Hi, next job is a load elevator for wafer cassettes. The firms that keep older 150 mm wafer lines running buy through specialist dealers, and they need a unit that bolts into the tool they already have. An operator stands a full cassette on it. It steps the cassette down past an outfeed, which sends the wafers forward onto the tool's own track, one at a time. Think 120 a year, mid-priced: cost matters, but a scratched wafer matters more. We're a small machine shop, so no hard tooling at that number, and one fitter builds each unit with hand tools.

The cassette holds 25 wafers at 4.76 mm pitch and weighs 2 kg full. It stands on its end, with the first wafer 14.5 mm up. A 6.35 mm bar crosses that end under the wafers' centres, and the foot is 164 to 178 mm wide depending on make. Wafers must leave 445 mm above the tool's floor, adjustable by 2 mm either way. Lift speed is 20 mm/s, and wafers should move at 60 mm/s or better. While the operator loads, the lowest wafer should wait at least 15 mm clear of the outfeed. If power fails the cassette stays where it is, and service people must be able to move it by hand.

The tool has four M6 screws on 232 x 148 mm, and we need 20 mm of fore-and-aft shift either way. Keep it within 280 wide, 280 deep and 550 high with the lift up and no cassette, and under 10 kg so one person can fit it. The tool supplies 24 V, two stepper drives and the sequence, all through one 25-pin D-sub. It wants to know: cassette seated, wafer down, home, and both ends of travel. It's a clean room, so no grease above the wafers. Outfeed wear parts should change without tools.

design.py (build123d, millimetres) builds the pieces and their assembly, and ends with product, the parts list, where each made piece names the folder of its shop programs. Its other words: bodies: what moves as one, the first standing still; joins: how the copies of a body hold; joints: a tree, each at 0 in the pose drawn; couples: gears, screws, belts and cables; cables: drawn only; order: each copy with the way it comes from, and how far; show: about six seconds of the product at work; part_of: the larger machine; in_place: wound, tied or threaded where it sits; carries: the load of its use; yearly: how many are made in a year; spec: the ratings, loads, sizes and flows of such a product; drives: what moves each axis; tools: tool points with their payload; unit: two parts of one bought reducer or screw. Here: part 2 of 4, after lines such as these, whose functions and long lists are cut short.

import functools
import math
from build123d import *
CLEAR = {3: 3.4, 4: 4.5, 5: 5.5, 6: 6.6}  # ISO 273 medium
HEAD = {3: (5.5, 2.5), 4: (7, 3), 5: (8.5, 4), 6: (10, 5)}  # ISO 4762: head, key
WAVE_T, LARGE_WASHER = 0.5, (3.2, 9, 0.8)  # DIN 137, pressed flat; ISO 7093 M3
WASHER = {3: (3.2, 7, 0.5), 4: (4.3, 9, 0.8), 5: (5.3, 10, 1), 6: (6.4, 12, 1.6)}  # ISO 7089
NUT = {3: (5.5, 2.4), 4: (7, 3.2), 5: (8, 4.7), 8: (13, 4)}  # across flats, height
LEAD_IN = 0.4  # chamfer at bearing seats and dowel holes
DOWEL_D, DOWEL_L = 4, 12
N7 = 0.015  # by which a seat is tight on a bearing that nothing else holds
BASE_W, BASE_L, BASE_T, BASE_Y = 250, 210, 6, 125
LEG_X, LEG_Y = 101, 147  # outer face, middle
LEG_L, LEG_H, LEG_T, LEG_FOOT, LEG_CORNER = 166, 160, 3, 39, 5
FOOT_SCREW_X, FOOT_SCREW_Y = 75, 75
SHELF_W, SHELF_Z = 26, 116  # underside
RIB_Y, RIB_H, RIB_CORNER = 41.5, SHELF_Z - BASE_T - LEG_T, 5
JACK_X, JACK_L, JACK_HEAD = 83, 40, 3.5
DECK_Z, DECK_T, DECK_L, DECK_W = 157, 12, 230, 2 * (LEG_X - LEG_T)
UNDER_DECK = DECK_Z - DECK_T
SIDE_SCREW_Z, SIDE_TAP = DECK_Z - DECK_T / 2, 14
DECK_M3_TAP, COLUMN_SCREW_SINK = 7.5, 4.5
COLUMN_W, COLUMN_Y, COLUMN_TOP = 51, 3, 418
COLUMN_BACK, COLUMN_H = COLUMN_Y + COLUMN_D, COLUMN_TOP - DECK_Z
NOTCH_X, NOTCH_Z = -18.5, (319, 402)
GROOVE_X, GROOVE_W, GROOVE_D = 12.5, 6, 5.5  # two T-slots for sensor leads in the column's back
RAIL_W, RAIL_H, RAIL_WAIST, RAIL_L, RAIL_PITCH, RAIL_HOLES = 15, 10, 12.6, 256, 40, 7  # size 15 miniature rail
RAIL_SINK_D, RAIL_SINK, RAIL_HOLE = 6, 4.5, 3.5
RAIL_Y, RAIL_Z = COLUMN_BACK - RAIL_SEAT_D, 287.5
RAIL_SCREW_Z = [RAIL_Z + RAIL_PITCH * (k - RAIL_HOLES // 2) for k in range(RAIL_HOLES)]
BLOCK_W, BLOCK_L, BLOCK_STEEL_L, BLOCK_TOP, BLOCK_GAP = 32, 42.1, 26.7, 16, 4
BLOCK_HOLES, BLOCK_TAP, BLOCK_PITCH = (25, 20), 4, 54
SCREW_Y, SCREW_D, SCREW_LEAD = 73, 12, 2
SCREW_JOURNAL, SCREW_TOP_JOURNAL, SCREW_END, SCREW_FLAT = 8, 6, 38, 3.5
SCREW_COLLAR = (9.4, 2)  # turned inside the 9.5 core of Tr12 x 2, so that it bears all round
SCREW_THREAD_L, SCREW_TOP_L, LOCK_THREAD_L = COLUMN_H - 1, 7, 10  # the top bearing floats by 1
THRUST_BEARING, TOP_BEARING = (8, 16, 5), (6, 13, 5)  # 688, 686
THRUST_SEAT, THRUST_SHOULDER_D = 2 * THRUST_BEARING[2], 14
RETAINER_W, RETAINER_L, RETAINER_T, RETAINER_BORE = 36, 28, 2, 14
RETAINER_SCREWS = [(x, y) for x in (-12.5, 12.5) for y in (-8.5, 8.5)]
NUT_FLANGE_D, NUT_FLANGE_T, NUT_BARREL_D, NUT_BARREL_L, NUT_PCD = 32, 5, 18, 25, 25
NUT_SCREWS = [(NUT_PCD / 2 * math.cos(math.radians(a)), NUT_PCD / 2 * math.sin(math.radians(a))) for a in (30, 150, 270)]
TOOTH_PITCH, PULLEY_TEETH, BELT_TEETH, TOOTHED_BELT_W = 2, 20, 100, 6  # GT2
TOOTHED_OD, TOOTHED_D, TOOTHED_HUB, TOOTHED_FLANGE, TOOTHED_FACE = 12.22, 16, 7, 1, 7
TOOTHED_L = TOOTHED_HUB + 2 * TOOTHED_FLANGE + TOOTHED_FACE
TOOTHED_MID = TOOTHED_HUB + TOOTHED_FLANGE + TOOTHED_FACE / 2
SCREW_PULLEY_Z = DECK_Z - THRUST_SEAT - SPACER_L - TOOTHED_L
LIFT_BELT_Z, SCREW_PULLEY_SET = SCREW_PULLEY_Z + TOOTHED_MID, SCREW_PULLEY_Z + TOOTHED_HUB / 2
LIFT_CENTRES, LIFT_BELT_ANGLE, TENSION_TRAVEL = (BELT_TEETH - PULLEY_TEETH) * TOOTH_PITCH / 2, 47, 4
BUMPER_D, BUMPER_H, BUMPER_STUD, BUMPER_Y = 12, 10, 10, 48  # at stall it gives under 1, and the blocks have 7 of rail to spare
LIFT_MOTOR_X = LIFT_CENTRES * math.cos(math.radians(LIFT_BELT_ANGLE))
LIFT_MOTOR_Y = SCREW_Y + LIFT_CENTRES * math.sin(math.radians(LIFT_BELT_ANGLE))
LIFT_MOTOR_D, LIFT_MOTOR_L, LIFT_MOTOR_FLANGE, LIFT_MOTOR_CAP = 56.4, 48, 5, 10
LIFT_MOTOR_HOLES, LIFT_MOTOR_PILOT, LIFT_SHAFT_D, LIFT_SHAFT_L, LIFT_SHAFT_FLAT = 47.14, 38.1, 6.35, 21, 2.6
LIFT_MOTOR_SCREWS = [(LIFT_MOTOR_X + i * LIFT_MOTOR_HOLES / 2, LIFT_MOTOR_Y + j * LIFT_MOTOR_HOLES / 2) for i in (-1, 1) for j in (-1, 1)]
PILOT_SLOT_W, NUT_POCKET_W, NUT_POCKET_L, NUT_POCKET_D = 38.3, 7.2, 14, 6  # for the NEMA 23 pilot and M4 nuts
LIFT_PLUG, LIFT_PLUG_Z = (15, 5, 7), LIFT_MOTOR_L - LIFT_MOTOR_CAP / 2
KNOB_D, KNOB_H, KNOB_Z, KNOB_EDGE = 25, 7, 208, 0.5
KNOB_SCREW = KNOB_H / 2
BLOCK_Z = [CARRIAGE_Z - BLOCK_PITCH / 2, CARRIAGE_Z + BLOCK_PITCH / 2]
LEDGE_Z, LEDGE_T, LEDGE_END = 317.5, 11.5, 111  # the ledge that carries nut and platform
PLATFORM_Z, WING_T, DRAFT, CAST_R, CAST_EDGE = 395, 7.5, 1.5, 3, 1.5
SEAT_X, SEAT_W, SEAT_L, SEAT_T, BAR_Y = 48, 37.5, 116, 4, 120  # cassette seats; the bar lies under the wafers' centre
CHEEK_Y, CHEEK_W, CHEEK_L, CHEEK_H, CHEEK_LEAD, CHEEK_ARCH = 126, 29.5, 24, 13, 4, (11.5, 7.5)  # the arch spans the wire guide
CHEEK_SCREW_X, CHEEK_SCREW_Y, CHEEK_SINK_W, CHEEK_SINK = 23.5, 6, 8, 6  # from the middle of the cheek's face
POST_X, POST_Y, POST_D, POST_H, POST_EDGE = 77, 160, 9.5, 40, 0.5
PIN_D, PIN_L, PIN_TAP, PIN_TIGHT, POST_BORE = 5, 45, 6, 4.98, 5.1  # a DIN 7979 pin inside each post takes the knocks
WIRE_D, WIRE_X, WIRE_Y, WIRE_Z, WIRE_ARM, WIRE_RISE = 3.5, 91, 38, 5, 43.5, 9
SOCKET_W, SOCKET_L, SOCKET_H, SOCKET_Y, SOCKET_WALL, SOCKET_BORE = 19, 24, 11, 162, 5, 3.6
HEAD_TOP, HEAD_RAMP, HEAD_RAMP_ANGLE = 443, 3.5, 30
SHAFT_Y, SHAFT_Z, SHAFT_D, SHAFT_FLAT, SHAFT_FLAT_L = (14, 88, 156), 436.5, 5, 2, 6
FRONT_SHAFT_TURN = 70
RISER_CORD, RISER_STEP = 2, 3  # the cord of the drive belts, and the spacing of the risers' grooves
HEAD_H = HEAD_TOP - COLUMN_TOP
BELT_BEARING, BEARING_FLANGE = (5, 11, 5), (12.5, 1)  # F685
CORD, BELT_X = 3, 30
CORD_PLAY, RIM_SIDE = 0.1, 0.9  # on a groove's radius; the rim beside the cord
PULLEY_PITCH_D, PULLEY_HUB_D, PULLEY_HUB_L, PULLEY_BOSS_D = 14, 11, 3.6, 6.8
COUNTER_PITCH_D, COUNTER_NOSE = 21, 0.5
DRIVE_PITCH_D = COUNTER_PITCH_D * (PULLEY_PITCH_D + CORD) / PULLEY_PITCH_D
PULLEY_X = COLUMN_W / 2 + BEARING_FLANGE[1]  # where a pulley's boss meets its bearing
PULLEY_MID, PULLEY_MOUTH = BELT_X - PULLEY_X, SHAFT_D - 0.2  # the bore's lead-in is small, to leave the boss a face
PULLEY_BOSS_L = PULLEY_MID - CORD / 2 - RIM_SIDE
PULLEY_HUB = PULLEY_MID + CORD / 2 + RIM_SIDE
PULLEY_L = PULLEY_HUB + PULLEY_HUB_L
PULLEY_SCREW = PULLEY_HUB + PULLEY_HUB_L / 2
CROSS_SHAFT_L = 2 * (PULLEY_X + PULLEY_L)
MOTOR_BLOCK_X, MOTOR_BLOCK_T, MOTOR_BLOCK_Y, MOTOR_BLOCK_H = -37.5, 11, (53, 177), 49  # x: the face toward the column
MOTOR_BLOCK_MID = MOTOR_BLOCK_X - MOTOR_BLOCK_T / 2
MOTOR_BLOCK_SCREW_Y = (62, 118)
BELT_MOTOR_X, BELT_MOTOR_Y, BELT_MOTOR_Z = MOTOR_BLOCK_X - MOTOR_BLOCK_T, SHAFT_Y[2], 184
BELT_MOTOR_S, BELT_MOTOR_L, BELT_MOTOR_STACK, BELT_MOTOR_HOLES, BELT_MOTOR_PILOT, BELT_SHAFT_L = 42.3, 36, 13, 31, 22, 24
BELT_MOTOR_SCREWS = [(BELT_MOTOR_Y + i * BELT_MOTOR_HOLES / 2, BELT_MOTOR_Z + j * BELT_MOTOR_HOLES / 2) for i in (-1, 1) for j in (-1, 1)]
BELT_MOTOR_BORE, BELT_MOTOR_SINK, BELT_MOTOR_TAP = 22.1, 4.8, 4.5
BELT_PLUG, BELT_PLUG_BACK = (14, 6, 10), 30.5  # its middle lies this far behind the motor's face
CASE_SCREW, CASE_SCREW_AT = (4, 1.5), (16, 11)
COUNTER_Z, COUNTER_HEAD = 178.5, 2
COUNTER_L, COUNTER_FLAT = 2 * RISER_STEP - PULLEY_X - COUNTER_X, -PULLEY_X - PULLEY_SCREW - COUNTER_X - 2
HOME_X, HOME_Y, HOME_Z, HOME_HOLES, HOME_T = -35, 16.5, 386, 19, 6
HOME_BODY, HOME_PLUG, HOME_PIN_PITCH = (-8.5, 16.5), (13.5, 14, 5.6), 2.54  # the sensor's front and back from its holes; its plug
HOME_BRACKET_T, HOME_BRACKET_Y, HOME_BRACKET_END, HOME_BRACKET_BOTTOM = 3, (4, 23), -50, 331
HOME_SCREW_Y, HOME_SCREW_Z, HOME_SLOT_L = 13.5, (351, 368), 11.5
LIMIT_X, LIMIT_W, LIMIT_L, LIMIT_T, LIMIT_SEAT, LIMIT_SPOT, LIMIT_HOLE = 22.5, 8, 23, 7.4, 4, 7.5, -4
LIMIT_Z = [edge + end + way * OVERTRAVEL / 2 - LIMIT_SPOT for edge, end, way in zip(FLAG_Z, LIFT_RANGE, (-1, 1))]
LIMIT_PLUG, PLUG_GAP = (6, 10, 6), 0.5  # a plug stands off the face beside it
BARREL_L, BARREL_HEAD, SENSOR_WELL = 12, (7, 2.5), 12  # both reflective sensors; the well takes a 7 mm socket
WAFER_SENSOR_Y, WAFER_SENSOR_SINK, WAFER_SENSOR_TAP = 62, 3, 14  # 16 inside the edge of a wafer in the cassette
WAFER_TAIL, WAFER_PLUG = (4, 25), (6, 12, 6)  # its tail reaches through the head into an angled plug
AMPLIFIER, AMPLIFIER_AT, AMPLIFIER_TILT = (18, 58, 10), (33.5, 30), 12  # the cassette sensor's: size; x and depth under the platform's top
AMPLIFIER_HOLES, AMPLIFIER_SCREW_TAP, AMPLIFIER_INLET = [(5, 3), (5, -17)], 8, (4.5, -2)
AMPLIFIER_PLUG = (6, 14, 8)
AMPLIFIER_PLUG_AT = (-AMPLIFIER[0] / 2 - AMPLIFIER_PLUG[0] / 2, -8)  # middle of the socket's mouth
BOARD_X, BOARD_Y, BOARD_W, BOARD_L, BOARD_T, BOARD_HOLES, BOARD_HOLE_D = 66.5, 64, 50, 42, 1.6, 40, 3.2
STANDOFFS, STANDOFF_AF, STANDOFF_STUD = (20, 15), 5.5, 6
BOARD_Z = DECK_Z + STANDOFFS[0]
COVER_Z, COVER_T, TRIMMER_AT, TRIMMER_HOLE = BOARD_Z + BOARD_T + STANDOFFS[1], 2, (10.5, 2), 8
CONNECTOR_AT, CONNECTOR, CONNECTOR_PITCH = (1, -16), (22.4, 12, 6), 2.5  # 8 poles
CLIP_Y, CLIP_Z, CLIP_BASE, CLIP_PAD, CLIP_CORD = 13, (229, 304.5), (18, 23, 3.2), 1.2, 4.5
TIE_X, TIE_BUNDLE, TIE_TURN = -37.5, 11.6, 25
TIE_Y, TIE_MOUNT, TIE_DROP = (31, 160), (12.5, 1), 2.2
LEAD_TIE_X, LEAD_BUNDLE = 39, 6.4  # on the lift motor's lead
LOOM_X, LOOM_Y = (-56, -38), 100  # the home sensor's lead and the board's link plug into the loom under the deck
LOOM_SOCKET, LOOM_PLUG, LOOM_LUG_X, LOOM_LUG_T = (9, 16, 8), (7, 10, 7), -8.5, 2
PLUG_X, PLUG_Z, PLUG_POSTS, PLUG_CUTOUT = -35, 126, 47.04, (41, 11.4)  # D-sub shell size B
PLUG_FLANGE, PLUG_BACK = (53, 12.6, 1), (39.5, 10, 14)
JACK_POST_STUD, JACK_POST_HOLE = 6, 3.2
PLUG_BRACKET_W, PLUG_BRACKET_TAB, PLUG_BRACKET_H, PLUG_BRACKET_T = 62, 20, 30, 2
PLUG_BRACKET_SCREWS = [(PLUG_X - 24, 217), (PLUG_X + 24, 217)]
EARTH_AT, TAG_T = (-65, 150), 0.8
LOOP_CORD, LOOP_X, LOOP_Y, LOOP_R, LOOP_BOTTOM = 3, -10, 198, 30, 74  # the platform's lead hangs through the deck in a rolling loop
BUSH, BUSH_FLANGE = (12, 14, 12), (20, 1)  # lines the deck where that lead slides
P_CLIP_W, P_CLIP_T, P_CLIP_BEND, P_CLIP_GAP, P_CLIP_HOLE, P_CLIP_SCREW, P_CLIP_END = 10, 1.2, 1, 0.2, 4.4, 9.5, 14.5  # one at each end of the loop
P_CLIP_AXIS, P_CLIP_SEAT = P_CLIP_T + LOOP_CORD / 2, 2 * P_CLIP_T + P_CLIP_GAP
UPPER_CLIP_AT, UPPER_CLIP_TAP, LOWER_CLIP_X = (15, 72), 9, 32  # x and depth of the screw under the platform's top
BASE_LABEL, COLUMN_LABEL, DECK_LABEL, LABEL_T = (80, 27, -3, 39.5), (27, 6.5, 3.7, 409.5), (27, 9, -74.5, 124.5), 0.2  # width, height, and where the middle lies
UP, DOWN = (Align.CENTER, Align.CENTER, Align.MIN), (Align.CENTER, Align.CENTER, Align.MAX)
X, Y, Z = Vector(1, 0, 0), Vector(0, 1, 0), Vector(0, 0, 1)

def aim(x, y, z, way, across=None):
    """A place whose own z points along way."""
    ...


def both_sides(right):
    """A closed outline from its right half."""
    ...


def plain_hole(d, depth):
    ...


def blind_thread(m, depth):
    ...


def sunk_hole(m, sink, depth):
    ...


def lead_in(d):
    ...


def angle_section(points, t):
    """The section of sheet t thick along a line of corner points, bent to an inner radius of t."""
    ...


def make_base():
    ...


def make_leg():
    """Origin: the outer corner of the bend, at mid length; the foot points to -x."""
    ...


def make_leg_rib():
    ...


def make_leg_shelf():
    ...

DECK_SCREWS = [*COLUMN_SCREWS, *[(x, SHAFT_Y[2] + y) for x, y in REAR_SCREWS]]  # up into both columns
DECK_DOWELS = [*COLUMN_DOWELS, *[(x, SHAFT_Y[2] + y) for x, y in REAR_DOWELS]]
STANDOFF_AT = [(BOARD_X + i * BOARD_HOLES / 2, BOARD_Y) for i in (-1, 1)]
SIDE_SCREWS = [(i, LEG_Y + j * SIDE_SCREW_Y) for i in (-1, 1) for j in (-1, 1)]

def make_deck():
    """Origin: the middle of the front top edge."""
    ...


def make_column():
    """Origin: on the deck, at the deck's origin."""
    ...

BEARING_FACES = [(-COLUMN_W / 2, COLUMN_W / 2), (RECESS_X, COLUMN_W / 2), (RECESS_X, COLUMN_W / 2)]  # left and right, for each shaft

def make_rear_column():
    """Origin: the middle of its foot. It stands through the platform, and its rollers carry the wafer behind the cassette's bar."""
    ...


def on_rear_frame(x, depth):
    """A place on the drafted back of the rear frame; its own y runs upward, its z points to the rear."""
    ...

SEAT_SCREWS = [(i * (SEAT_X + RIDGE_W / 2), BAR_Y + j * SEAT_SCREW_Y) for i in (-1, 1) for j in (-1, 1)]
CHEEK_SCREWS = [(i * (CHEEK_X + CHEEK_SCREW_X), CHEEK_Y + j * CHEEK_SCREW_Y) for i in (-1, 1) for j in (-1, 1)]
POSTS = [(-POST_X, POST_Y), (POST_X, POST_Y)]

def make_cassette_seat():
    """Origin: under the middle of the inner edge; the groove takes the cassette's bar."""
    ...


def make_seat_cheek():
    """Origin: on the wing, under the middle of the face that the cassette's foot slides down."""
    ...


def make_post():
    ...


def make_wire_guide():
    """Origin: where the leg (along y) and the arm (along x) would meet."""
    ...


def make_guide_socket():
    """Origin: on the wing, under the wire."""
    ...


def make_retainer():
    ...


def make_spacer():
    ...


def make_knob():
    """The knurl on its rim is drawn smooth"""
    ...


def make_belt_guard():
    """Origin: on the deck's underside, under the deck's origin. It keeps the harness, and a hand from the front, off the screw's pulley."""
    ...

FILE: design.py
# ================================================================ belt drive
def pulley_form(pitch_d, cord, risers, nose=0):
    """The steps (diameter, from, to) and grooves (floor, radius, middle) of a pulley with some riser grooves beside its own."""
    half = cord / 2 + RIM_SIDE
    steps = [(pitch_d + cord / 2, PULLEY_HUB - 2 * half, PULLEY_HUB), (PULLEY_HUB_D, PULLEY_HUB, PULLEY_L)]
    grooves = [(PULLEY_PITCH_D - RISER_CORD, RISER_CORD / 2 + CORD_PLAY, -k * RISER_STEP) for k in range(risers)]
    if risers:
        steps.insert(0, (PULLEY_PITCH_D + RISER_CORD / 2, grooves[-1][2] - RISER_CORD / 2 - RIM_SIDE, steps[0][1]))
    steps.insert(0, (PULLEY_BOSS_D, steps[0][1] - PULLEY_BOSS_L, steps[0][1]))
    if nose:
        steps.append((PULLEY_BOSS_D, PULLEY_L, PULLEY_L + nose))
    return steps, [(pitch_d - cord, cord / 2 + CORD_PLAY, PULLEY_HUB - half), *grooves]


BELT_PULLEY = pulley_form(PULLEY_PITCH_D, CORD, 0)
TWIN_PULLEY = pulley_form(PULLEY_PITCH_D, CORD, 2)  # on the rear shaft its inner groove stays empty
COUNTER_PULLEY = pulley_form(COUNTER_PITCH_D, RISER_CORD, 2, COUNTER_NOSE)
DRIVE_PULLEY = pulley_form(DRIVE_PITCH_D, RISER_CORD, 1)


def pulley(steps, grooves):
    """Along z from the boss to the hub; a boss or nose bears on a bearing's inner ring."""
    with BuildPart() as wheel:
        with BuildSketch(Plane.XZ):
            for d, low, high in steps:
                with Locations((SHAFT_D / 2, low)):
                    Rectangle((d - SHAFT_D) / 2, high - low, align=Align.MIN)
            for floor, r, z in grooves:
                with Locations((floor / 2 + 2 * r, z)):
                    SlotCenterToCenter(2 * r, 2 * r, mode=Mode.SUBTRACT)
        revolve(axis=Axis.Z)
        chamfer([e for e in wheel.edges().filter_by(GeomType.CIRCLE) if abs(e.arc_center.Z - PULLEY_L) < 0.01 and e.radius > PULLEY_HUB_D / 2 - 0.01], LEAD_IN)
        with Locations(aim(0, 0, steps[0][1], -Z)):
            lead_in(PULLEY_MOUTH)
        with Locations(aim(PULLEY_HUB_D / 2, 0, PULLEY_SCREW, X)):
            plain_hole(2, PULLEY_HUB_D / 2)
    return wheel.part


def make_belt_pulley():
    return pulley(*BELT_PULLEY)


def make_twin_pulley():
    return pulley(*TWIN_PULLEY)


def make_counter_pulley():
    return pulley(*COUNTER_PULLEY)


def make_drive_pulley():
    return pulley(*DRIVE_PULLEY)


def make_cross_shaft():
    """Along z from its middle; the set screws bear on the flats at +x."""
    with BuildPart() as shaft:
        Cylinder(SHAFT_D / 2, CROSS_SHAFT_L)
        chamfer(shaft.edges().filter_by(GeomType.CIRCLE), LEAD_IN)
        with Locations(*[(SHAFT_FLAT, 0, i * CROSS_SHAFT_L / 2) for i in (-1, 1)]):
            Box(SHAFT_D, SHAFT_D, 2 * SHAFT_FLAT_L, align=(Align.MIN, Align.CENTER, Align.CENTER), mode=Mode.SUBTRACT)
    return shaft.part


def make_countershaft():
    """Along z from under its head."""
    with BuildPart() as shaft:
        Cylinder(SHAFT_D / 2, COUNTER_L, align=UP)
        chamfer(shaft.edges().sort_by(Axis.Z)[-1], LEAD_IN)
        Cylinder(PULLEY_BOSS_D / 2, COUNTER_HEAD, align=DOWN)
        with Locations((SHAFT_FLAT, 0, COUNTER_FLAT)):
            Box(SHAFT_D, SHAFT_D, SHAFT_FLAT_L, align=(Align.MIN, Align.CENTER, Align.MIN), mode=Mode.SUBTRACT)
    return shaft.part


def make_motor_block():
    """Origin: on the deck, in the face toward the column, level with the deck's front edge."""
    with BuildPart() as block:
        with Locations((0, MOTOR_BLOCK_Y[0], 0)):
            Box(MOTOR_BLOCK_T, MOTOR_BLOCK_Y[1] - MOTOR_BLOCK_Y[0], MOTOR_BLOCK_H, align=(Align.MAX, Align.MIN, Align.MIN))
        with Locations(aim(0, BELT_MOTOR_Y, BELT_MOTOR_Z - DECK_Z, X)):  # NEMA 17 pilot
            plain_hole(BELT_MOTOR_BORE, MOTOR_BLOCK_T)
        with Locations(*[aim(0, y, z - DECK_Z, X) for y, z in BELT_MOTOR_SCREWS]):
            sunk_hole(3, BELT_MOTOR_SINK, MOTOR_BLOCK_T)
        with Locations(aim(0, SHAFT_Y[1], COUNTER_Z - DECK_Z, X), aim(-MOTOR_BLOCK_T, SHAFT_Y[1], COUNTER_Z - DECK_Z, -X)):  # seat of two F685
            plain_hole(BELT_BEARING[1] - N7, MOTOR_BLOCK_T)
            lead_in(BELT_BEARING[1])
        with Locations(*[(-MOTOR_BLOCK_T / 2, y, MOTOR_BLOCK_H) for y in MOTOR_BLOCK_SCREW_Y]):
            plain_hole(CLEAR[4], MOTOR_BLOCK_H)
    return block.part


# ================================================================ brackets, board
HOME_BRACKET_LINE = [(HOME_BRACKET_END, -HOME_BRACKET_T / 2), (NOTCH_X - HOME_BRACKET_T / 2, -HOME_BRACKET_T / 2), (NOTCH_X - HOME_BRACKET_T / 2, HOME_BRACKET_BOTTOM - HOME_Z)]
HOME_SCREWS = [(HOME_X + i * HOME_HOLES / 2, HOME_Y) for i in (-1, 1)]


def make_sensor_bracket():
    """Origin: at the height of its top, over the deck's origin; the slots set the home height."""
    with BuildPart() as bracket:
        with BuildSketch(Plane.XZ.offset(-HOME_BRACKET_Y[0])):
            add(angle_section(HOME_BRACKET_LINE, HOME_BRACKET_T))
        extrude(amount=HOME_BRACKET_Y[1] - HOME_BRACKET_Y[0], dir=Y)
        with BuildSketch(Plane.YZ.offset(NOTCH_X)):
            with Locations(*[(HOME_SCREW_Y, z - HOME_Z) for z in HOME_SCREW_Z]):
                SlotOverall(HOME_SLOT_L, CLEAR[5], rotation=90)
        extrude(amount=-HOME_BRACKET_T, mode=Mode.SUBTRACT)
        with Locations(*HOME_SCREWS):
            plain_hole(3, 2 * HOME_BRACKET_T)
    return bracket.part


PLUG_BRACKET_LINE = [(DECK_L - PLUG_BRACKET_TAB, -PLUG_BRACKET_T / 2), (DECK_L - PLUG_BRACKET_T / 2, -PLUG_BRACKET_T / 2), (DECK_L - PLUG_BRACKET_T / 2, -PLUG_BRACKET_H)]


def make_plug_bracket():
    """Origin: on the deck's underside, in line with the plug, level with the deck's front edge."""
    with BuildPart() as bracket:
        with BuildSketch(Plane.YZ):
            add(angle_section(PLUG_BRACKET_LINE, PLUG_BRACKET_T))
        extrude(amount=PLUG_BRACKET_W / 2, both=True)
        with BuildSketch(Plane.XZ.offset(-DECK_L)):
            with Locations((0, PLUG_Z - UNDER_DECK)):
                RectangleRounded(*PLUG_CUTOUT, 3)
                with GridLocations(PLUG_POSTS, 1, 2, 1):
                    Circle(JACK_POST_HOLE / 2)
        extrude(amount=PLUG_BRACKET_T, dir=-Y, mode=Mode.SUBTRACT)
        with Locations(*[(x - PLUG_X, y) for x, y in PLUG_BRACKET_SCREWS]):
            plain_hole(CLEAR[4], PLUG_BRACKET_T)
    return bracket.part


def make_board():
    with BuildPart() as board:
        with BuildSketch():
            Rectangle(BOARD_W, BOARD_L)
            with GridLocations(BOARD_HOLES, 1, 2, 1):
                Circle(BOARD_HOLE_D / 2, mode=Mode.SUBTRACT)
        extrude(amount=BOARD_T)
    return board.part


def make_board_cover():
    with BuildPart() as cover:
        with BuildSketch():
            RectangleRounded(BOARD_W, BOARD_L, 1)
            with GridLocations(BOARD_HOLES, 1, 2, 1):
                Circle(CLEAR[3] / 2, mode=Mode.SUBTRACT)
            with Locations(TRIMMER_AT):
                Circle(TRIMMER_HOLE / 2, mode=Mode.SUBTRACT)
        extrude(amount=COVER_T)
    return cover.part


# ================================================================ standard parts
@functools.cache
def make_cap_screw(m, length):
    head, key = HEAD[m]
    with BuildPart() as screw:
        Cylinder(head / 2, m, align=UP)
        chamfer(screw.edges().sort_by(Axis.Z)[-1], m / 10)
        Cylinder(m / 2, length, align=DOWN)
        chamfer(screw.edges().sort_by(Axis.Z)[0], m / 10)
        with BuildSketch(Plane.XY.offset(m)):
            RegularPolygon(key / 2, 6, major_radius=False)
        extrude(amount=-0.55 * m, mode=Mode.SUBTRACT)
    return screw.part


@functools.cache
def make_set_screw(m, length):
    with BuildPart() as screw:
        Cylinder(m / 2, length, align=DOWN)
        chamfer(screw.edges().sort_by(Axis.Z)[0], 0.12 * m)
        with BuildSketch():
            RegularPolygon(m / 4, 6, major_radius=False)
        extrude(amount=-m / 2, mode=Mode.SUBTRACT)
    return screw.part


def hexagon(across, height):
    """With turned corners."""
    with BuildPart() as bar:
        Cylinder(0.59 * across, height, align=UP)
        chamfer(bar.edges().filter_by(GeomType.CIRCLE), 0.07 * across)
        with BuildSketch():
            RegularPolygon(across / 2, 6, major_radius=False)
        extrude(amount=height, mode=Mode.INTERSECT)
    return bar.part


def make_nut(m):
    with BuildPart() as nut:
        add(hexagon(*NUT[m]))
        Cylinder(m / 2, NUT[m][1], align=UP, mode=Mode.SUBTRACT)
    return nut.part


def make_jack_bolt():
    with BuildPart() as bolt:
        add(hexagon(NUT[5][0], JACK_HEAD))
        Cylinder(5 / 2, JACK_L, align=DOWN)
        chamfer(bolt.edges().sort_by(Axis.Z)[0], 0.6)
    return bolt.part


def make_ring(bore, outside, width):
    with BuildPart() as ring:
        Cylinder(outside / 2, width, align=UP)
        Cylinder(bore / 2, width, align=UP, mode=Mode.SUBTRACT)
    return ring.part


def make_dowel():
    with BuildPart() as dowel:
        Cylinder(DOWEL_D / 2, DOWEL_L, align=UP)
        chamfer(dowel.edges().filter_by(GeomType.CIRCLE), 0.4)
    return dowel.part


def make_post_pin():
    with BuildPart() as pin:
        Cylinder(PIN_D / 2, PIN_L, align=UP)
        chamfer(pin.edges().filter_by(GeomType.CIRCLE), 0.4)
        with Locations((0, 0, PIN_L)):
            blind_thread(3, PIN_TAP)
    return pin.part


def make_bush():
    """Origin: under its flange."""
    bore, outside, length = BUSH
    with BuildPart() as bush:
        Cylinder(BUSH_FLANGE[0] / 2, BUSH_FLANGE[1], align=UP)
        Cylinder(outside / 2, length - BUSH_FLANGE[1], align=DOWN)
        chamfer(bush.edges().sort_by(Axis.Z)[0], LEAD_IN)
        Hole(bore / 2)
    return bush.part


def make_standoff(length):
    with BuildPart() as standoff:
        add(hexagon(STANDOFF_AF, length))
        with Locations((0, 0, length)):
            plain_hole(3, STANDOFF_STUD)
        Cylinder(3 / 2, STANDOFF_STUD, align=DOWN)
    return standoff.part


def make_jack_post():
    with BuildPart() as post:
        add(hexagon(4.75, 5))
        with Locations((0, 0, 5)):
            plain_hole(2.8, 4)
        Cylinder(3 / 2, JACK_POST_STUD, align=DOWN)
    return post.part


def race(bore, outside):
    """The inner ring's outer diameter."""
    return round(bore + 0.32 * (outside - bore), 1)


def make_inner_ring(bore, outside, width):
    return make_ring(bore, race(bore, outside), width)


def make_outer_ring(bore, outside, width, flange=None):
    """With its balls and shields; a flange lies at the top."""
    with BuildPart() as ring:
        Cylinder(outside / 2, width, align=UP)
        if flange:
            with Locations((0, 0, width)):
                Cylinder(flange[0] / 2, flange[1], align=DOWN)
        Cylinder(race(bore, outside) / 2 + 0.05, width, align=UP, mode=Mode.SUBTRACT)
        with Locations((0, 0, 0), (0, 0, width)):
            Cylinder((outside - 0.25 * (outside - bore)) / 2, 0.6, mode=Mode.SUBTRACT)
    return ring.part


def make_tyre():
    with BuildPart() as tyre:
        Torus(PULLEY_PITCH_D / 2, CORD / 2)
    return tyre.part


# ================================================================ bought units
def rail_bar(length, play):
    w, n, h = RAIL_W / 2 + play, RAIL_WAIST / 2 + play, RAIL_H
    with BuildPart() as bar:
        with BuildSketch(Plane.YZ):
            Polygon(*both_sides([(w, -play), (w, h * 0.45), (n, h * 0.58), (n, h * 0.68), (w, h * 0.8), (w, h * 0.95 + play), (w - h * 0.05, h + play)]), align=None)
        extrude(amount=length / 2, both=True)
    return bar.part


def make_rail():
    """Along x, on z = 0."""
    with BuildPart() as rail:
        add(rail_bar(RAIL_L, 0))
        with Locations((0, 0, RAIL_H)):
            with GridLocations(RAIL_PITCH, 1, RAIL_HOLES, 1):
                CounterBoreHole(RAIL_HOLE / 2, RAIL_SINK_D / 2, RAIL_SINK)
    return rail.part


def make_rail_block():
    with BuildPart() as block:
        with Locations((0, 0, BLOCK_GAP)):
            Box(BLOCK_STEEL_L, BLOCK_W, BLOCK_TOP - BLOCK_GAP, align=UP)
            Box(BLOCK_L, BLOCK_W - 1, BLOCK_TOP - BLOCK_GAP - 0.6, align=UP)  # end caps with wipers
        add(rail_bar(BLOCK_L, 0.05), mode=Mode.SUBTRACT)
        with Locations((0, 0, BLOCK_TOP)):
            with GridLocations(BLOCK_HOLES[1], BLOCK_HOLES[0], 2, 2):
                plain_hole(3, BLOCK_TAP)
    return block.part


def make_lead_screw():
    """Origin: the collar that stands on the thrust bearings. The supplier machines its ends; the rolled Tr12 x 2 thread is drawn plain"""
    with BuildPart() as screw:
        Cylinder(SCREW_COLLAR[0] / 2, SCREW_COLLAR[1], align=UP)
        with Locations((0, 0, SCREW_COLLAR[1])):
            Cylinder(SCREW_D / 2, SCREW_THREAD_L - SCREW_COLLAR[1], align=UP)
        Cylinder(SCREW_TOP_JOURNAL / 2, SCREW_THREAD_L + SCREW_TOP_L, align=UP)
        Cylinder(SCREW_JOURNAL / 2, SCREW_END, align=DOWN)
        ends = screw.edges().filter_by(GeomType.CIRCLE).sort_by(Axis.Z)
        chamfer([ends[0], ends[-1]], 0.5)
        with Locations((SCREW_FLAT, 0, SCREW_PULLEY_SET - DECK_Z)):
            Box(2, SCREW_JOURNAL, 5, align=(Align.MIN, Align.CENTER, Align.CENTER), mode=Mode.SUBTRACT)
    return screw.part


def make_lead_nut():
    """Origin: the flange's upper face."""
    with BuildPart() as nut:
        Cylinder(NUT_FLANGE_D / 2, NUT_FLANGE_T, align=DOWN)
        Cylinder(NUT_BARREL_D / 2, NUT_BARREL_L, align=UP)
        chamfer(nut.edges().sort_by(Axis.Z)[-1], 0.8)
        Hole(SCREW_D / 2 + 0.05)
        with Locations(*NUT_SCREWS):
            plain_hole(CLEAR[3], NUT_FLANGE_T)
    return nut.part


def make_toothed_pulley(bore):
    """The hub's end lies on z = 0; the set screws are at +x and +y."""
    with BuildSketch() as groove:
        Polygon((0.3, 0.65), (-0.75, 0.56), (-0.75, -0.56), (0.3, -0.65), align=None)
        fillet(groove.vertices().sort_by(Axis.X)[:2], 0.5)
    with BuildPart() as wheel:
        Cylinder(TOOTHED_D / 2, TOOTHED_HUB + TOOTHED_FLANGE, align=UP)
        with BuildSketch(Plane.XY.offset(TOOTHED_HUB + TOOTHED_FLANGE)):
            Circle(TOOTHED_OD / 2)
            with PolarLocations(TOOTHED_OD / 2, PULLEY_TEETH, start_angle=180 / PULLEY_TEETH):
                add(groove.sketch, mode=Mode.SUBTRACT)
        extrude(amount=TOOTHED_FACE)
        with Locations((0, 0, TOOTHED_L)):
            Cylinder(TOOTHED_D / 2, TOOTHED_FLANGE, align=DOWN)
            plain_hole(bore, TOOTHED_L)
        with Locations(aim(TOOTHED_D / 2, 0, TOOTHED_HUB / 2, X), aim(0, TOOTHED_D / 2, TOOTHED_HUB / 2, Y)):
            plain_hole(3, TOOTHED_D / 2)
    return wheel.part


def make_toothed_belt():
    """Round two equal pulleys, at the origin and at x = LIFT_CENTRES."""
    r, c = PULLEY_TEETH * TOOTH_PITCH / (2 * math.pi), LIFT_CENTRES
    half = [(0.216, -0.96), (0.481, -0.725), (0.68, -0.254)]  # half a GT2 tooth, from the pitch line

    def spot(s, h):
        turns, s = divmod(s, c + math.pi * r)
        t = max(s - c, 0) / r
        x, y = min(s, c) + (r + h) * math.sin(t), (r + h) * math.cos(t)
        return (c - x, -y) if turns else (x, y)

    with BuildPart() as belt:
        with BuildSketch():
            with Locations((c / 2, 0)):
                SlotCenterToCenter(c, 2 * (r + 0.38))
            tooth = [(-u, h) for u, h in half[::-1]] + half
            Polygon(*[spot((k + 0.5) * TOOTH_PITCH + u, h) for k in range(BELT_TEETH) for u, h in tooth][::-1], align=None, mode=Mode.SUBTRACT)
        extrude(amount=TOOTHED_BELT_W / 2, both=True)
    return belt.part


def make_round_belt(cord, centres, near_d=PULLEY_PITCH_D, far_d=PULLEY_PITCH_D):
    """Round two pulleys, at the origin and at x = centres."""
    out = Y.rotate(Axis.Z, math.degrees(math.asin((far_d - near_d) / 2 / centres)))
    near, far = out * near_d / 2, X * centres + out * far_d / 2
    with BuildPart() as belt:
        with BuildLine() as middle:
            Line(near, far)
            ThreePointArc(far, (centres + far_d / 2, 0), (far.X, -far.Y))
            Line((far.X, -far.Y), (near.X, -near.Y))
            ThreePointArc((near.X, -near.Y), (-near_d / 2, 0), near)
        with BuildSketch(Plane(origin=near, z_dir=far - near)):
            Circle(cord / 2)
        sweep(path=middle.wire())
    return belt.part


def make_lift_motor_stator():
    """NEMA 23 face on z = 0, the body above it."""
    with BuildPart() as stator:
        with BuildSketch():
            RectangleRounded(LIFT_MOTOR_D, LIFT_MOTOR_D, 4.6)
            with GridLocations(LIFT_MOTOR_HOLES, LIFT_MOTOR_HOLES, 2, 2):
                Circle(CLEAR[4] / 2, mode=Mode.SUBTRACT)
        extrude(amount=LIFT_MOTOR_FLANGE)
        Cylinder(LIFT_MOTOR_PILOT / 2, 1.6, align=DOWN)
        Cylinder(LIFT_MOTOR_D / 2 - 0.5, LIFT_MOTOR_L - LIFT_MOTOR_CAP, align=UP)
        Hole(LIFT_SHAFT_D / 2 + 0.05)
    return stator.part


def make_lift_motor_cap():
    with BuildPart() as cap:
        with Locations((0, 0, LIFT_MOTOR_L)):
            Cylinder(LIFT_MOTOR_D / 2 - 0.2, LIFT_MOTOR_CAP, align=DOWN)
            chamfer(cap.edges().sort_by(Axis.Z)[-1], 0.6)
            Cylinder(7, 1.5, align=UP)
            with PolarLocations(22, 4, start_angle=45):  # sunk heads of the tie screws
                plain_hole(5.6, 0.5)
        Hole(LIFT_SHAFT_D / 2 + 0.05)
    return cap.part


def make_lift_motor_plug():
    with BuildPart() as plug:
        with Locations((0, LIFT_MOTOR_D / 2, LIFT_PLUG_Z)):
            Box(LIFT_PLUG[0], 2 * LIFT_PLUG[1], LIFT_PLUG[2])
        Cylinder(LIFT_MOTOR_D / 2 - 0.2, LIFT_MOTOR_L, align=UP, mode=Mode.SUBTRACT)
    return plug.part


def make_lift_motor_shaft():
    top = KNOB_Z + KNOB_H - DECK_Z
    with BuildPart() as shaft:
        with Locations((0, 0, top)):
            Cylinder(LIFT_SHAFT_D / 2, top + LIFT_SHAFT_L, align=DOWN)
        chamfer(shaft.edges().filter_by(GeomType.CIRCLE), 0.4)
        with Locations((LIFT_SHAFT_FLAT, 0, top + 8), (LIFT_SHAFT_FLAT, 0, 1 - LIFT_SHAFT_L)):
            Box(2, LIFT_SHAFT_D, 30, align=(Align.MIN, Align.CENTER, Align.CENTER), mode=Mode.SUBTRACT)
    return shaft.part


def belt_motor_stack():
    """The laminations, whose corners give way to the caps' lugs."""
    with BuildPart() as stack:
        with Locations((0, 0, -BELT_MOTOR_L / 2)):
            Box(BELT_MOTOR_S, BELT_MOTOR_S, BELT_MOTOR_STACK)
            chamfer(stack.edges().filter_by(Axis.Z), 6)
            with GridLocations(BELT_MOTOR_S, BELT_MOTOR_S, 2, 2):
                with Locations((0, 0, -BELT_MOTOR_STACK / 2), (0, 0, BELT_MOTOR_STACK / 2)):
                    Box(13, 13, 4, mode=Mode.SUBTRACT)
    return stack.part


def make_belt_motor_stator():
    with BuildPart() as stator:
        add(belt_motor_stack())
        Hole(SHAFT_D / 2 + 0.05)
    return stator.part


def make_belt_motor_caps():
    """NEMA 17 face on z = 0, the body below it."""
    with BuildPart() as caps:
        Box(BELT_MOTOR_S, BELT_MOTOR_S, BELT_MOTOR_L, align=DOWN)
        chamfer(caps.edges().filter_by(Axis.Z), 3)
        with Locations((0, 0, -BELT_MOTOR_L / 2)):
            Box(BELT_MOTOR_S, BELT_MOTOR_S, BELT_MOTOR_STACK - 4, mode=Mode.SUBTRACT)
        add(belt_motor_stack(), mode=Mode.SUBTRACT)
        Cylinder(BELT_MOTOR_PILOT / 2, 2, align=UP)
        with Locations((0, 0, 2)):
            plain_hole(SHAFT_D + 0.1, BELT_MOTOR_L - 2)
        with GridLocations(BELT_MOTOR_HOLES, BELT_MOTOR_HOLES, 2, 2):
            plain_hole(3, BELT_MOTOR_TAP)
    return caps.part


def make_belt_motor_plug():
    with BuildPart() as plug:
        with Locations((0, -BELT_MOTOR_S / 2, -BELT_PLUG_BACK)):
            Box(*BELT_PLUG, align=(Align.CENTER, Align.MAX, Align.CENTER))
    return plug.part


def make_belt_motor_case_screw():
    with BuildPart() as screw:
        with Locations(aim(-CASE_SCREW_AT[0], BELT_MOTOR_S / 2, -CASE_SCREW_AT[1], Y)):
            Cylinder(CASE_SCREW[0] / 2, CASE_SCREW[1], align=UP)
            fillet(screw.edges().sort_by(Axis.Y)[-1], 1)
            with Locations((0, 0, CASE_SCREW[1])):
                Box(0.6, CASE_SCREW[0], 0.8, align=DOWN, mode=Mode.SUBTRACT)
    return screw.part


def make_belt_motor_shaft():
    with BuildPart() as shaft:
        with Locations((0, 0, BELT_SHAFT_L)):
            Cylinder(SHAFT_D / 2, BELT_SHAFT_L + BELT_MOTOR_L - 4.2, align=DOWN)
        chamfer(shaft.edges().sort_by(Axis.Z)[-1], 0.3)
        with Locations((SHAFT_FLAT, 0, BELT_SHAFT_L)):
            Box(2, SHAFT_D, 15, align=(Align.MIN, Align.CENTER, Align.MAX), mode=Mode.SUBTRACT)
    return shaft.part


def make_bumper():
    with BuildPart() as bumper:
        Cylinder(BUMPER_D / 2, BUMPER_H, align=UP)
        fillet(bumper.edges().sort_by(Axis.Z)[-1], 1.5)
        Cylinder(4 / 2, BUMPER_STUD, align=DOWN)
    return bumper.part


def make_home_sensor():
    """Origin: between its holes; the fork points to +y."""
    with BuildPart() as sensor:
        with BuildSketch():
            RectangleRounded(HOME_HOLES + 8, 8, 2)
            with Locations((0, sum(HOME_BODY) / 2)):
                Rectangle(13, HOME_BODY[1] - HOME_BODY[0])
            with Locations((0, HOME_BODY[1])):
                Rectangle(5, 9, align=(Align.CENTER, Align.MAX), mode=Mode.SUBTRACT)
            with GridLocations(HOME_HOLES, 1, 2, 1):
                Circle(CLEAR[3] / 2, mode=Mode.SUBTRACT)
        extrude(amount=HOME_T)
    return sensor.part


def make_home_plug():
    with BuildPart() as plug:
        with Locations((0, HOME_BODY[0], 0.4)):
            Box(*HOME_PLUG, align=(Align.CENTER, Align.MAX, Align.MIN))
        with Locations(*[aim(k * HOME_PIN_PITCH, HOME_BODY[0] - HOME_PLUG[1], 4, -Y) for k in (-1.5, -0.5, 0.5, 1.5)]):
            plain_hole(2, 1)
    return plug.part

def make_limit_switch():
    """Flat on z = 0, with its sensing spot toward +y and its lead at -y."""
    with BuildPart() as switch:
        Box(LIMIT_W, LIMIT_L, LIMIT_T, align=UP)
        with Locations((0, LIMIT_HOLE, LIMIT_T)):
            plain_hole(CLEAR[3], LIMIT_T)
            plain_hole(6, LIMIT_T - LIMIT_SEAT)
        with Locations((0, LIMIT_SPOT, LIMIT_T)):
            plain_hole(5, 0.1)
    return switch.part


def make_limit_switch_plug():
    with BuildPart() as plug:
        with Locations((0, -LIMIT_L / 2, PLUG_GAP)):
            Box(*LIMIT_PLUG, align=(Align.CENTER, Align.MAX, Align.MIN))
    return plug.part


def make_barrel_sensor(tail=None):
    """Origin: under its hexagon."""
    with BuildPart() as sensor:
        add(hexagon(*BARREL_HEAD))
        Cylinder(5 / 2, BARREL_L, align=DOWN)
        if tail:
            Cylinder(tail[0] / 2, tail[1], align=DOWN)
        with Locations(*[(x, 0, BARREL_HEAD[1]) for x in (-1.4, 1.4)]):  # the two lenses
            plain_hole(2, 0.5)
    return sensor.part


def make_wafer_sensor_plug():
    """Origin: under the sensor's hexagon. It swivels on the tail, and its lead leaves at -y."""
    with BuildPart() as plug:
        with Locations((0, WAFER_PLUG[0] / 2, WAFER_SENSOR_SINK - HEAD_H - PLUG_GAP)):
            Box(*WAFER_PLUG, align=(Align.CENTER, Align.MAX, Align.MAX))
        plain_hole(*WAFER_TAIL)
    return plug.part


def make_loom_socket():
    """Flat on z = 0, with its plug at +y and its lug at -x."""
    with BuildPart() as socket:
        with BuildSketch():
            SlotCenterPoint((LOOM_LUG_X / 2, 0), (LOOM_LUG_X, 0), 8)
        extrude(amount=LOOM_LUG_T)
        Box(*LOOM_SOCKET, align=UP)
        with Locations((LOOM_LUG_X, 0, LOOM_LUG_T)):
            plain_hole(CLEAR[3], LOOM_LUG_T)
    return socket.part


def make_loom_plug():
    with BuildPart() as plug:
        with Locations((0, LOOM_SOCKET[1] / 2, PLUG_GAP)):
            Box(*LOOM_PLUG, align=(Align.CENTER, Align.MIN, Align.MIN))
    return plug.part


def make_amplifier():
    """Flat on z = 0, with its length along y."""
    with BuildPart() as amplifier:
        Box(*AMPLIFIER, align=UP)
        with Locations(AMPLIFIER_PLUG_AT):
            Box(AMPLIFIER_PLUG[0], 8, AMPLIFIER[2], align=(Align.CENTER, Align.MIN, Align.MIN))
        with Locations(*[(-u, v, AMPLIFIER[2]) for u, v in AMPLIFIER_HOLES]):
            plain_hole(CLEAR[3], AMPLIFIER[2])
        with Locations((0, AMPLIFIER[1] / 3, AMPLIFIER[2])):  # its trimmer
            plain_hole(6, 0.8)
    return amplifier.part


def make_amplifier_plug():
    with BuildPart() as plug:
        with Locations((*AMPLIFIER_PLUG_AT, 1)):
            Box(*AMPLIFIER_PLUG, align=(Align.CENTER, Align.MAX, Align.MIN))
    return plug.part


def make_board_connector():
    """Side-entry header with its keyed housing plugged in from -y."""
    w, l, h = CONNECTOR
    with BuildPart() as connector:
        Box(w, l, h, align=UP)
        with Locations((0, -l / 2, h)):
            with GridLocations(w, 1, 2, 1):
                Box(11, 8, 2, mode=Mode.SUBTRACT)  # beside the latch
        with Locations(*[aim((k - 3.5) * CONNECTOR_PITCH, -l / 2, h / 2 - 0.5, -Y) for k in range(8)]):
            plain_hole(1.8, 1)
    return connector.part


def make_host_plug():
    """Origin: behind its flange; the pins point to +z."""
    with BuildPart() as plug:
        with BuildSketch():
            RectangleRounded(*PLUG_FLANGE[:2], 1)
            with GridLocations(PLUG_POSTS, 1, 2, 1):
                Circle(3.1 / 2, mode=Mode.SUBTRACT)
        extrude(amount=PLUG_FLANGE[2])
        with BuildSketch():
            RectangleRounded(*PLUG_BACK[:2], 3)
        extrude(amount=-PLUG_BACK[2])
        with BuildSketch(Plane.XY.offset(PLUG_FLANGE[2])) as shell:
            Trapezoid(40.5, 9.2, 80)
            fillet(shell.vertices(), 2.8)
            offset(amount=-0.5, mode=Mode.SUBTRACT)
            with Locations(*[((k - 12) * 2.77 / 2, 1.42 if k % 2 else -1.42) for k in range(25)]):
                Circle(0.5)
        extrude(amount=6)
    return plug.part


def make_earth_tag():
    with BuildPart() as tag:
        with BuildSketch():
            Circle(4)
            Rectangle(8, 3, align=(Align.MIN, Align.CENTER))
            Circle(4.3 / 2, mode=Mode.SUBTRACT)
        extrude(amount=TAG_T)
        with BuildSketch(Plane.YZ.offset(7)):
            with Locations((0, 2)):
                Circle(2)
        extrude(amount=9)
    return tag.part


def make_clip_pad():
    with BuildPart() as pad:
        with BuildSketch():
            RectangleRounded(CLIP_BASE[0] - 1, CLIP_BASE[1] - 1, 1.5)
        extrude(amount=CLIP_PAD)
    return pad.part


def make_clip():
    """Its foam pad is stuck on z = 0; the cable runs along y."""
    w, l, t = CLIP_BASE
    with BuildPart() as clip:
        with BuildSketch(Plane.XY.offset(CLIP_PAD)):
            RectangleRounded(w, l, 2)
        extrude(amount=t - CLIP_PAD)
        with BuildSketch(Plane.XZ) as loop:
            with Locations((0, t + CLIP_CORD / 2)):
                RectangleRounded(CLIP_CORD + 8, CLIP_CORD + 3.4, 1.2)
                Rectangle(CLIP_CORD + 4, CLIP_CORD + 0.4, mode=Mode.SUBTRACT)
        extrude(amount=5.5, both=True)
        with Locations((0, 0, t + CLIP_CORD + 1.7)):  # latch
            Box(6, 7, 1.4, align=UP)
    return clip.part


def make_p_clip():
    """Flat on z = 0, round a cable along y; the screw is at +x."""
    r, bend, upper = (LOOP_CORD + P_CLIP_T) / 2, P_CLIP_BEND + P_CLIP_T / 2, P_CLIP_SEAT - P_CLIP_T / 2
    fall = math.degrees(math.asin((P_CLIP_AXIS - upper - bend) / (r + bend)))
    x = (r + bend) * math.cos(math.radians(fall))
    with BuildPart() as clip:
        with BuildLine(Plane.XZ) as middle:
            Line((P_CLIP_END, P_CLIP_T / 2), (0, P_CLIP_T / 2))
            CenterArc((0, P_CLIP_AXIS), r, -90, -270 - fall)
            CenterArc((x, upper + bend), bend, 180 - fall, 90 + fall)
            Line((x, upper), (P_CLIP_END, upper))
        with BuildSketch(Plane((P_CLIP_END, 0, P_CLIP_T / 2), x_dir=Y, z_dir=-X)):
            Rectangle(P_CLIP_W, P_CLIP_T)
        sweep(path=middle.line)
        with Locations((P_CLIP_SCREW, 0, P_CLIP_SEAT)):
            plain_hole(P_CLIP_HOLE, P_CLIP_SEAT)
        fillet(clip.edges().filter_by(Axis.Z).group_by(Axis.X)[-1], 0.4 * P_CLIP_W)
    return clip.part


def make_tie(bundle):
    """Round a bundle along z, with its head at -y."""
    with BuildPart() as tie:
        Cylinder(bundle / 2 + 1, 2.5)
        with Locations((0, -bundle / 2, 0)):
            Box(5, 4.6, 4.7, align=(Align.CENTER, Align.MAX, Align.CENTER))
        Hole(bundle / 2)
    return tie.part


def make_tie_mount():
    """Stuck on z = 0; the tie passes under its bridge along x."""
    gap = TIE_DROP + 0.4
    with BuildPart() as mount:
        with BuildSketch():
            RectangleRounded(TIE_MOUNT[0], TIE_MOUNT[0], 1.5)
        extrude(amount=TIE_MOUNT[1])
        Box(3, 6, gap + 0.8, align=UP)
        with Locations((0, 0, TIE_MOUNT[1])):
            Box(3, 3, gap - TIE_MOUNT[1], align=UP, mode=Mode.SUBTRACT)
    return mount.part


def make_label(width, height):
    with BuildPart() as label:
        with BuildSketch():
            RectangleRounded(width, height, height / 10)
        extrude(amount=LABEL_T)
    return label.part


# ================================================================ assembly

def spin(angle):
    return Rot(0, 0, angle)


def washed(places, m):
    """Where a screw's head bears on its washer."""
    return [place * Pos(0, 0, WASHER[m][2]) for place in places]


def sprung(places, m):
    """Where it bears on a wave washer over that washer."""
    return [place * Pos(0, 0, WAVE_T) for place in washed(places, m)]


def set_screw_at(place, height, flat, length):
    """With its tip on the flat at the place's +x."""
    return place * aim(flat + length, 0, height, X)


def bearing_at(x, y, z, side):
    """With its flange on the face at x."""
    return aim(x - side * (BELT_BEARING[2] - BEARING_FLANGE[1]), y, z, X * side)


SIDES = ((-1, 180), (1, 0))  # left and right: the sign of x, and the turn about z
ON_PLATFORM = Pos(0, 0, PLATFORM_Z)
FOOT_SEATS = [Pos(i * FOOT_SCREW_X, LEG_Y + j * FOOT_SCREW_Y, BASE_T + LEG_T) for i in (-1, 1) for j in (-1, 1)]
JACKS = [Pos(i * JACK_X, y) for i, y in SIDE_SCREWS]
SIDE_SEATS = [aim(i * LEG_X, y, SIDE_SCREW_Z, X * i) for i, y in SIDE_SCREWS]
LIFT_MOTOR_PLACE = Pos(LIFT_MOTOR_X, LIFT_MOTOR_Y, DECK_Z)
LIFT_MOTOR_SEATS = [Pos(x, y, DECK_Z + LIFT_MOTOR_FLANGE) for x, y in LIFT_MOTOR_SCREWS]
KNOB_PLACE = Pos(LIFT_MOTOR_X, LIFT_MOTOR_Y, KNOB_Z)
SCREW_PULLEY_PLACE = Pos(0, SCREW_Y, SCREW_PULLEY_Z)
MOTOR_PULLEY_PLACE = aim(LIFT_MOTOR_X, LIFT_MOTOR_Y, LIFT_BELT_Z + TOOTHED_MID, -Z, X)
# on each toothed pulley one set screw bears on the flat and one on the round
HUB_SCREW_PLACES = [set_screw_at(place * spin(turn), TOOTHED_HUB / 2, tip, 4)
                    for place, flat, d in ((SCREW_PULLEY_PLACE, SCREW_FLAT, SCREW_JOURNAL), (MOTOR_PULLEY_PLACE, LIFT_SHAFT_FLAT, LIFT_SHAFT_D))
                    for turn, tip in ((0, flat), (90, d / 2))]
THRUST_PLACES = [Pos(0, SCREW_Y, DECK_Z - THRUST_SEAT + k * THRUST_BEARING[2]) for k in (0, 1)]
MOTOR_BLOCK_SEATS = [Pos(MOTOR_BLOCK_MID, y, DECK_Z + MOTOR_BLOCK_H) for y in MOTOR_BLOCK_SCREW_Y]
BELT_MOTOR_PLACE = aim(BELT_MOTOR_X, BELT_MOTOR_Y, BELT_MOTOR_Z, X, Z)
# left and right on the front, middle and rear shafts and on the countershaft
BEARING_PLACES = [*[bearing_at(x, y, SHAFT_Z, side) for y, faces in zip(SHAFT_Y, BEARING_FACES) for x, side in zip(faces, (-1, 1))],
                  bearing_at(BELT_MOTOR_X, SHAFT_Y[1], COUNTER_Z, -1), bearing_at(MOTOR_BLOCK_X, SHAFT_Y[1], COUNTER_Z, 1)]
SHAFT_FLATS = [Z.rotate(Axis.X, FRONT_SHAFT_TURN), Z, Z]  # the way that each cross shaft's flats face
# front left and right, middle right, rear right; the twins are on the left of the middle and rear shafts
PULLEY_PLACES = [aim(side * PULLEY_X, SHAFT_Y[k], SHAFT_Z, X * side, SHAFT_FLATS[k]) for k, side in ((0, -1), (0, 1), (1, 1), (2, 1))]
TWIN_PLACES = [aim(-PULLEY_X, y, SHAFT_Z, -X, Z) for y in SHAFT_Y[1:]]
COUNTER_PLACE, DRIVE_PLACE = aim(-PULLEY_X, SHAFT_Y[1], COUNTER_Z, -X, Z), aim(-PULLEY_X, BELT_MOTOR_Y, BELT_MOTOR_Z, -X, Z)
MOTOR_BELT_WAY = Vector(0, BELT_MOTOR_Y - SHAFT_Y[1], BELT_MOTOR_Z - COUNTER_Z)
SEAT_SEATS = [Pos(x, y, PLATFORM_Z + SEAT_T) for x, y in SEAT_SCREWS]
CHEEK_SEATS = [Pos(x, y, PLATFORM_Z + CHEEK_H - CHEEK_SINK) for x, y in CHEEK_SCREWS]
POST_SEATS = [Pos(x, y, PLATFORM_Z + POST_H) for x, y in POSTS]
SOCKET_PLACES = [Pos(i * WIRE_X, SOCKET_Y, PLATFORM_Z) * spin(turn) for i, turn in SIDES]
HOME_PLACE = Pos(HOME_X, HOME_Y, HOME_Z)
HOME_SEATS = [Pos(x, y, HOME_Z + HOME_T) for x, y in HOME_SCREWS]
LIMIT_PLACES = [aim(LIMIT_X, COLUMN_BACK, z, Y, -X) for z in LIMIT_Z]
WAFER_SENSOR_PLACE = Pos(-GROOVE_X, WAFER_SENSOR_Y, HEAD_TOP - WAFER_SENSOR_SINK)
LOOM_PLACES = [aim(x, LOOM_Y, UNDER_DECK, -Z, X) for x in LOOM_X]
CLIP_PLACES = [aim(-COLUMN_W / 2, CLIP_Y, z, -X, Y) for z in CLIP_Z]
HOME_BRACKET_SEATS = [aim(NOTCH_X - HOME_BRACKET_T, HOME_SCREW_Y, z, -X) for z in HOME_SCREW_Z]
COVER_SEATS = [Pos(x, y, COVER_Z + COVER_T) for x, y in STANDOFF_AT]
JACK_POST_X = [PLUG_X + i * PLUG_POSTS / 2 for i in (-1, 1)]
P_CLIP_PLACES = [ON_PLATFORM * on_rear_frame(*UPPER_CLIP_AT) * spin(90) * Pos(-P_CLIP_SCREW, 0), aim(LOWER_CLIP_X, LOOP_Y, UNDER_DECK, -Z, Y)]
P_CLIP_SEATS = [place * Pos(P_CLIP_SCREW, 0, P_CLIP_SEAT) for place in P_CLIP_PLACES]
CONNECTOR_PLACE = Pos(BOARD_X + CONNECTOR_AT[0], BOARD_Y + CONNECTOR_AT[1], BOARD_Z + BOARD_T)

if __name__ == "__main__":
    leg, leg_rib, leg_shelf, cassette_seat, post = make_leg(), make_leg_rib(), make_leg_shelf(), make_cassette_seat(), make_post()
    wire_guide, guide_socket, cross_shaft = make_wire_guide(), make_guide_socket(), make_cross_shaft()
    belt_pulley, twin_pulley, seat_cheek = make_belt_pulley(), make_twin_pulley(), make_seat_cheek()
    washer, nut = {m: make_ring(*size) for m, size in WASHER.items()}, {m: make_nut(m) for m in NUT}
    wave_washer, large_washer = {m: make_ring(*size[:2], WAVE_T) for m, size in WASHER.items()}, make_ring(*LARGE_WASHER)
    dowel, jack_bolt, jack_post, rail_block, bumper = make_dowel(), make_jack_bolt(), make_jack_post(), make_rail_block(), make_bumper()
    limit_switch, clip, tie, tie_mount, tyre = make_limit_switch(), make_clip(), make_tie(TIE_BUNDLE), make_tie_mount(), make_tyre()
    post_pin, p_clip, clip_pad, lead_tie = make_post_pin(), make_p_clip(), make_clip_pad(), make_tie(LEAD_BUNDLE)
    limit_switch_plug, loom_socket, loom_plug = make_limit_switch_plug(), make_loom_socket(), make_loom_plug()
    thrust_inner, thrust_outer = make_inner_ring(*THRUST_BEARING), make_outer_ring(*THRUST_BEARING)
    shaft_inner, shaft_outer = make_inner_ring(*BELT_BEARING), make_outer_ring(*BELT_BEARING, BEARING_FLANGE)
    long_standoff, short_standoff = (make_standoff(length) for length in STANDOFFS)
    wafer_belt, riser_belt = make_round_belt(CORD, SHAFT_Y[1] - SHAFT_Y[0]), make_round_belt(RISER_CORD, SHAFT_Z - COUNTER_Z)
    assembly = Compound(children=[
        Pos(0, BASE_Y, 0) * make_base(),  # Base-1
        *[Pos(i * LEG_X, LEG_Y, BASE_T) * spin(turn) * leg for i, turn in SIDES],  # Leg
        *[Pos(i * DECK_W / 2, LEG_Y, BASE_T + LEG_T) * spin(turn) * aim(0, y + LEG_T / 2, 0, -Y, X) * leg_rib for i, turn in SIDES for y in (-RIB_Y, RIB_Y)],  # Leg rib
        *[Pos(i * DECK_W / 2, LEG_Y, SHELF_Z) * spin(turn) * leg_shelf for i, turn in SIDES],  # Leg shelf
        *[place * washer[5] for place in FOOT_SEATS],  # Foot washer
        *[place * wave_washer[5] for place in washed(FOOT_SEATS, 5)],  # Foot spring washer
        *[place * make_cap_screw(5, 10) for place in sprung(FOOT_SEATS, 5)],  # Foot screw
        *[place * Pos(0, 0, UNDER_DECK - JACK_HEAD) * jack_bolt for place in JACKS],  # Jack bolt
        *[place * Pos(0, 0, SHELF_Z + LEG_T) * nut[5] for place in JACKS],  # Jack nut
        *[place * washer[6] for place in SIDE_SEATS],  # Side washer
        *[place * wave_washer[6] for place in washed(SIDE_SEATS, 6)],  # Side spring washer
        *[place * make_cap_screw(6, 16) for place in sprung(SIDE_SEATS, 6)],  # Side screw
        Pos(*BASE_LABEL[2:], BASE_T) * make_label(*BASE_LABEL[:2]),  # Service label-1
        Pos(0, 0, DECK_Z) * make_deck(),  # Deck-1
        Pos(*DECK_LABEL[2:], DECK_Z) * make_label(*DECK_LABEL[:2]),  # Deck label-1
        Pos(0, 0, DECK_Z) * make_column(),  # Column-1
        Pos(0, SHAFT_Y[2], DECK_Z) * make_rear_column(),  # Rear column-1
        *[Pos(x, y, DECK_Z - DOWEL_L / 2) * dowel for x, y in DECK_DOWELS],  # Column dowel
        *[aim(x, y, UNDER_DECK + COLUMN_SCREW_SINK, -Z) * make_cap_screw(4, 16) for x, y in DECK_SCREWS],  # Column screw
        aim(COLUMN_LABEL[2], COLUMN_Y, COLUMN_LABEL[3], -Y, X) * make_label(*COLUMN_LABEL[:2]),  # Column label-1
        aim(0, RAIL_Y, RAIL_Z, Y, Z) * make_rail(),  # Rail-1
        *[aim(0, RAIL_Y + RAIL_H - RAIL_SINK, z, Y) * make_cap_screw(3, 12) for z in RAIL_SCREW_Z],  # Rail screw
        *[aim(0, RAIL_Y, z, Y, Z) * rail_block for z in BLOCK_Z],  # Rail block
        *[place * bumper for place in (Pos(0, BUMPER_Y, DECK_Z), aim(0, BUMPER_Y, COLUMN_TOP, -Z))],  # Bumper
        *[place * thrust_outer for place in THRUST_PLACES],  # Thrust bearing outer ring
        *[place * thrust_inner for place in THRUST_PLACES],  # Thrust bearing inner ring
        Pos(0, SCREW_Y, COLUMN_TOP) * make_outer_ring(*TOP_BEARING),  # Top bearing outer ring-1
        Pos(0, SCREW_Y, COLUMN_TOP) * make_inner_ring(*TOP_BEARING),  # Top bearing inner ring-1
        Pos(0, SCREW_Y, DECK_Z) * make_retainer(),  # Retainer-1
        *[Pos(x, SCREW_Y + y, DECK_Z + RETAINER_T) * make_cap_screw(3, 8) for x, y in RETAINER_SCREWS],  # Retainer screw
        Pos(0, SCREW_Y, DECK_Z) * make_lead_screw(),  # Lead screw-1
        Pos(0, SCREW_Y, LEDGE_Z - LEDGE_T) * make_lead_nut(),  # Lead nut-1
        *[aim(x, SCREW_Y + y, LEDGE_Z - LEDGE_T - NUT_FLANGE_T, -Z) * make_cap_screw(3, 12) for x, y in NUT_SCREWS],  # Flange screw
        Pos(0, SCREW_Y, SCREW_PULLEY_Z + TOOTHED_L) * make_spacer(),  # Spacer-1
        SCREW_PULLEY_PLACE * make_toothed_pulley(SCREW_JOURNAL),  # Screw pulley-1
        MOTOR_PULLEY_PLACE * make_toothed_pulley(LIFT_SHAFT_D),  # Motor pulley-1
        *[place * make_set_screw(3, 4) for place in HUB_SCREW_PLACES],  # Hub set screw
        *[Pos(0, SCREW_Y, SCREW_PULLEY_Z - k * NUT[8][1]) * nut[8] for k in (1, 2)],  # Lock nut
        Pos(0, SCREW_Y, LIFT_BELT_Z) * spin(LIFT_BELT_ANGLE) * make_toothed_belt(),  # Toothed belt-1
        LIFT_MOTOR_PLACE * make_lift_motor_cap(),  # Lift motor cap-1
        LIFT_MOTOR_PLACE * make_lift_motor_stator(),  # Lift motor stator-1
        LIFT_MOTOR_PLACE * make_lift_motor_shaft(),  # Lift motor shaft-1
        LIFT_MOTOR_PLACE * make_lift_motor_plug(),  # Lift motor plug-1
        *[place * washer[4] for place in LIFT_MOTOR_SEATS],  # Lift motor washer
        *[place * make_cap_screw(4, 16) for place in washed(LIFT_MOTOR_SEATS, 4)],  # Lift motor screw
        *[Pos(x, y, UNDER_DECK + NUT_POCKET_D - NUT[4][1]) * spin(LIFT_BELT_ANGLE) * nut[4] for x, y in LIFT_MOTOR_SCREWS],  # Lift motor nut
        KNOB_PLACE * make_knob(),  # Knob-1
        set_screw_at(KNOB_PLACE, KNOB_SCREW, LIFT_SHAFT_FLAT, 8) * make_set_screw(3, 8),  # Knob set screw-1
        Pos(0, 0, UNDER_DECK) * make_belt_guard(),  # Belt guard-1
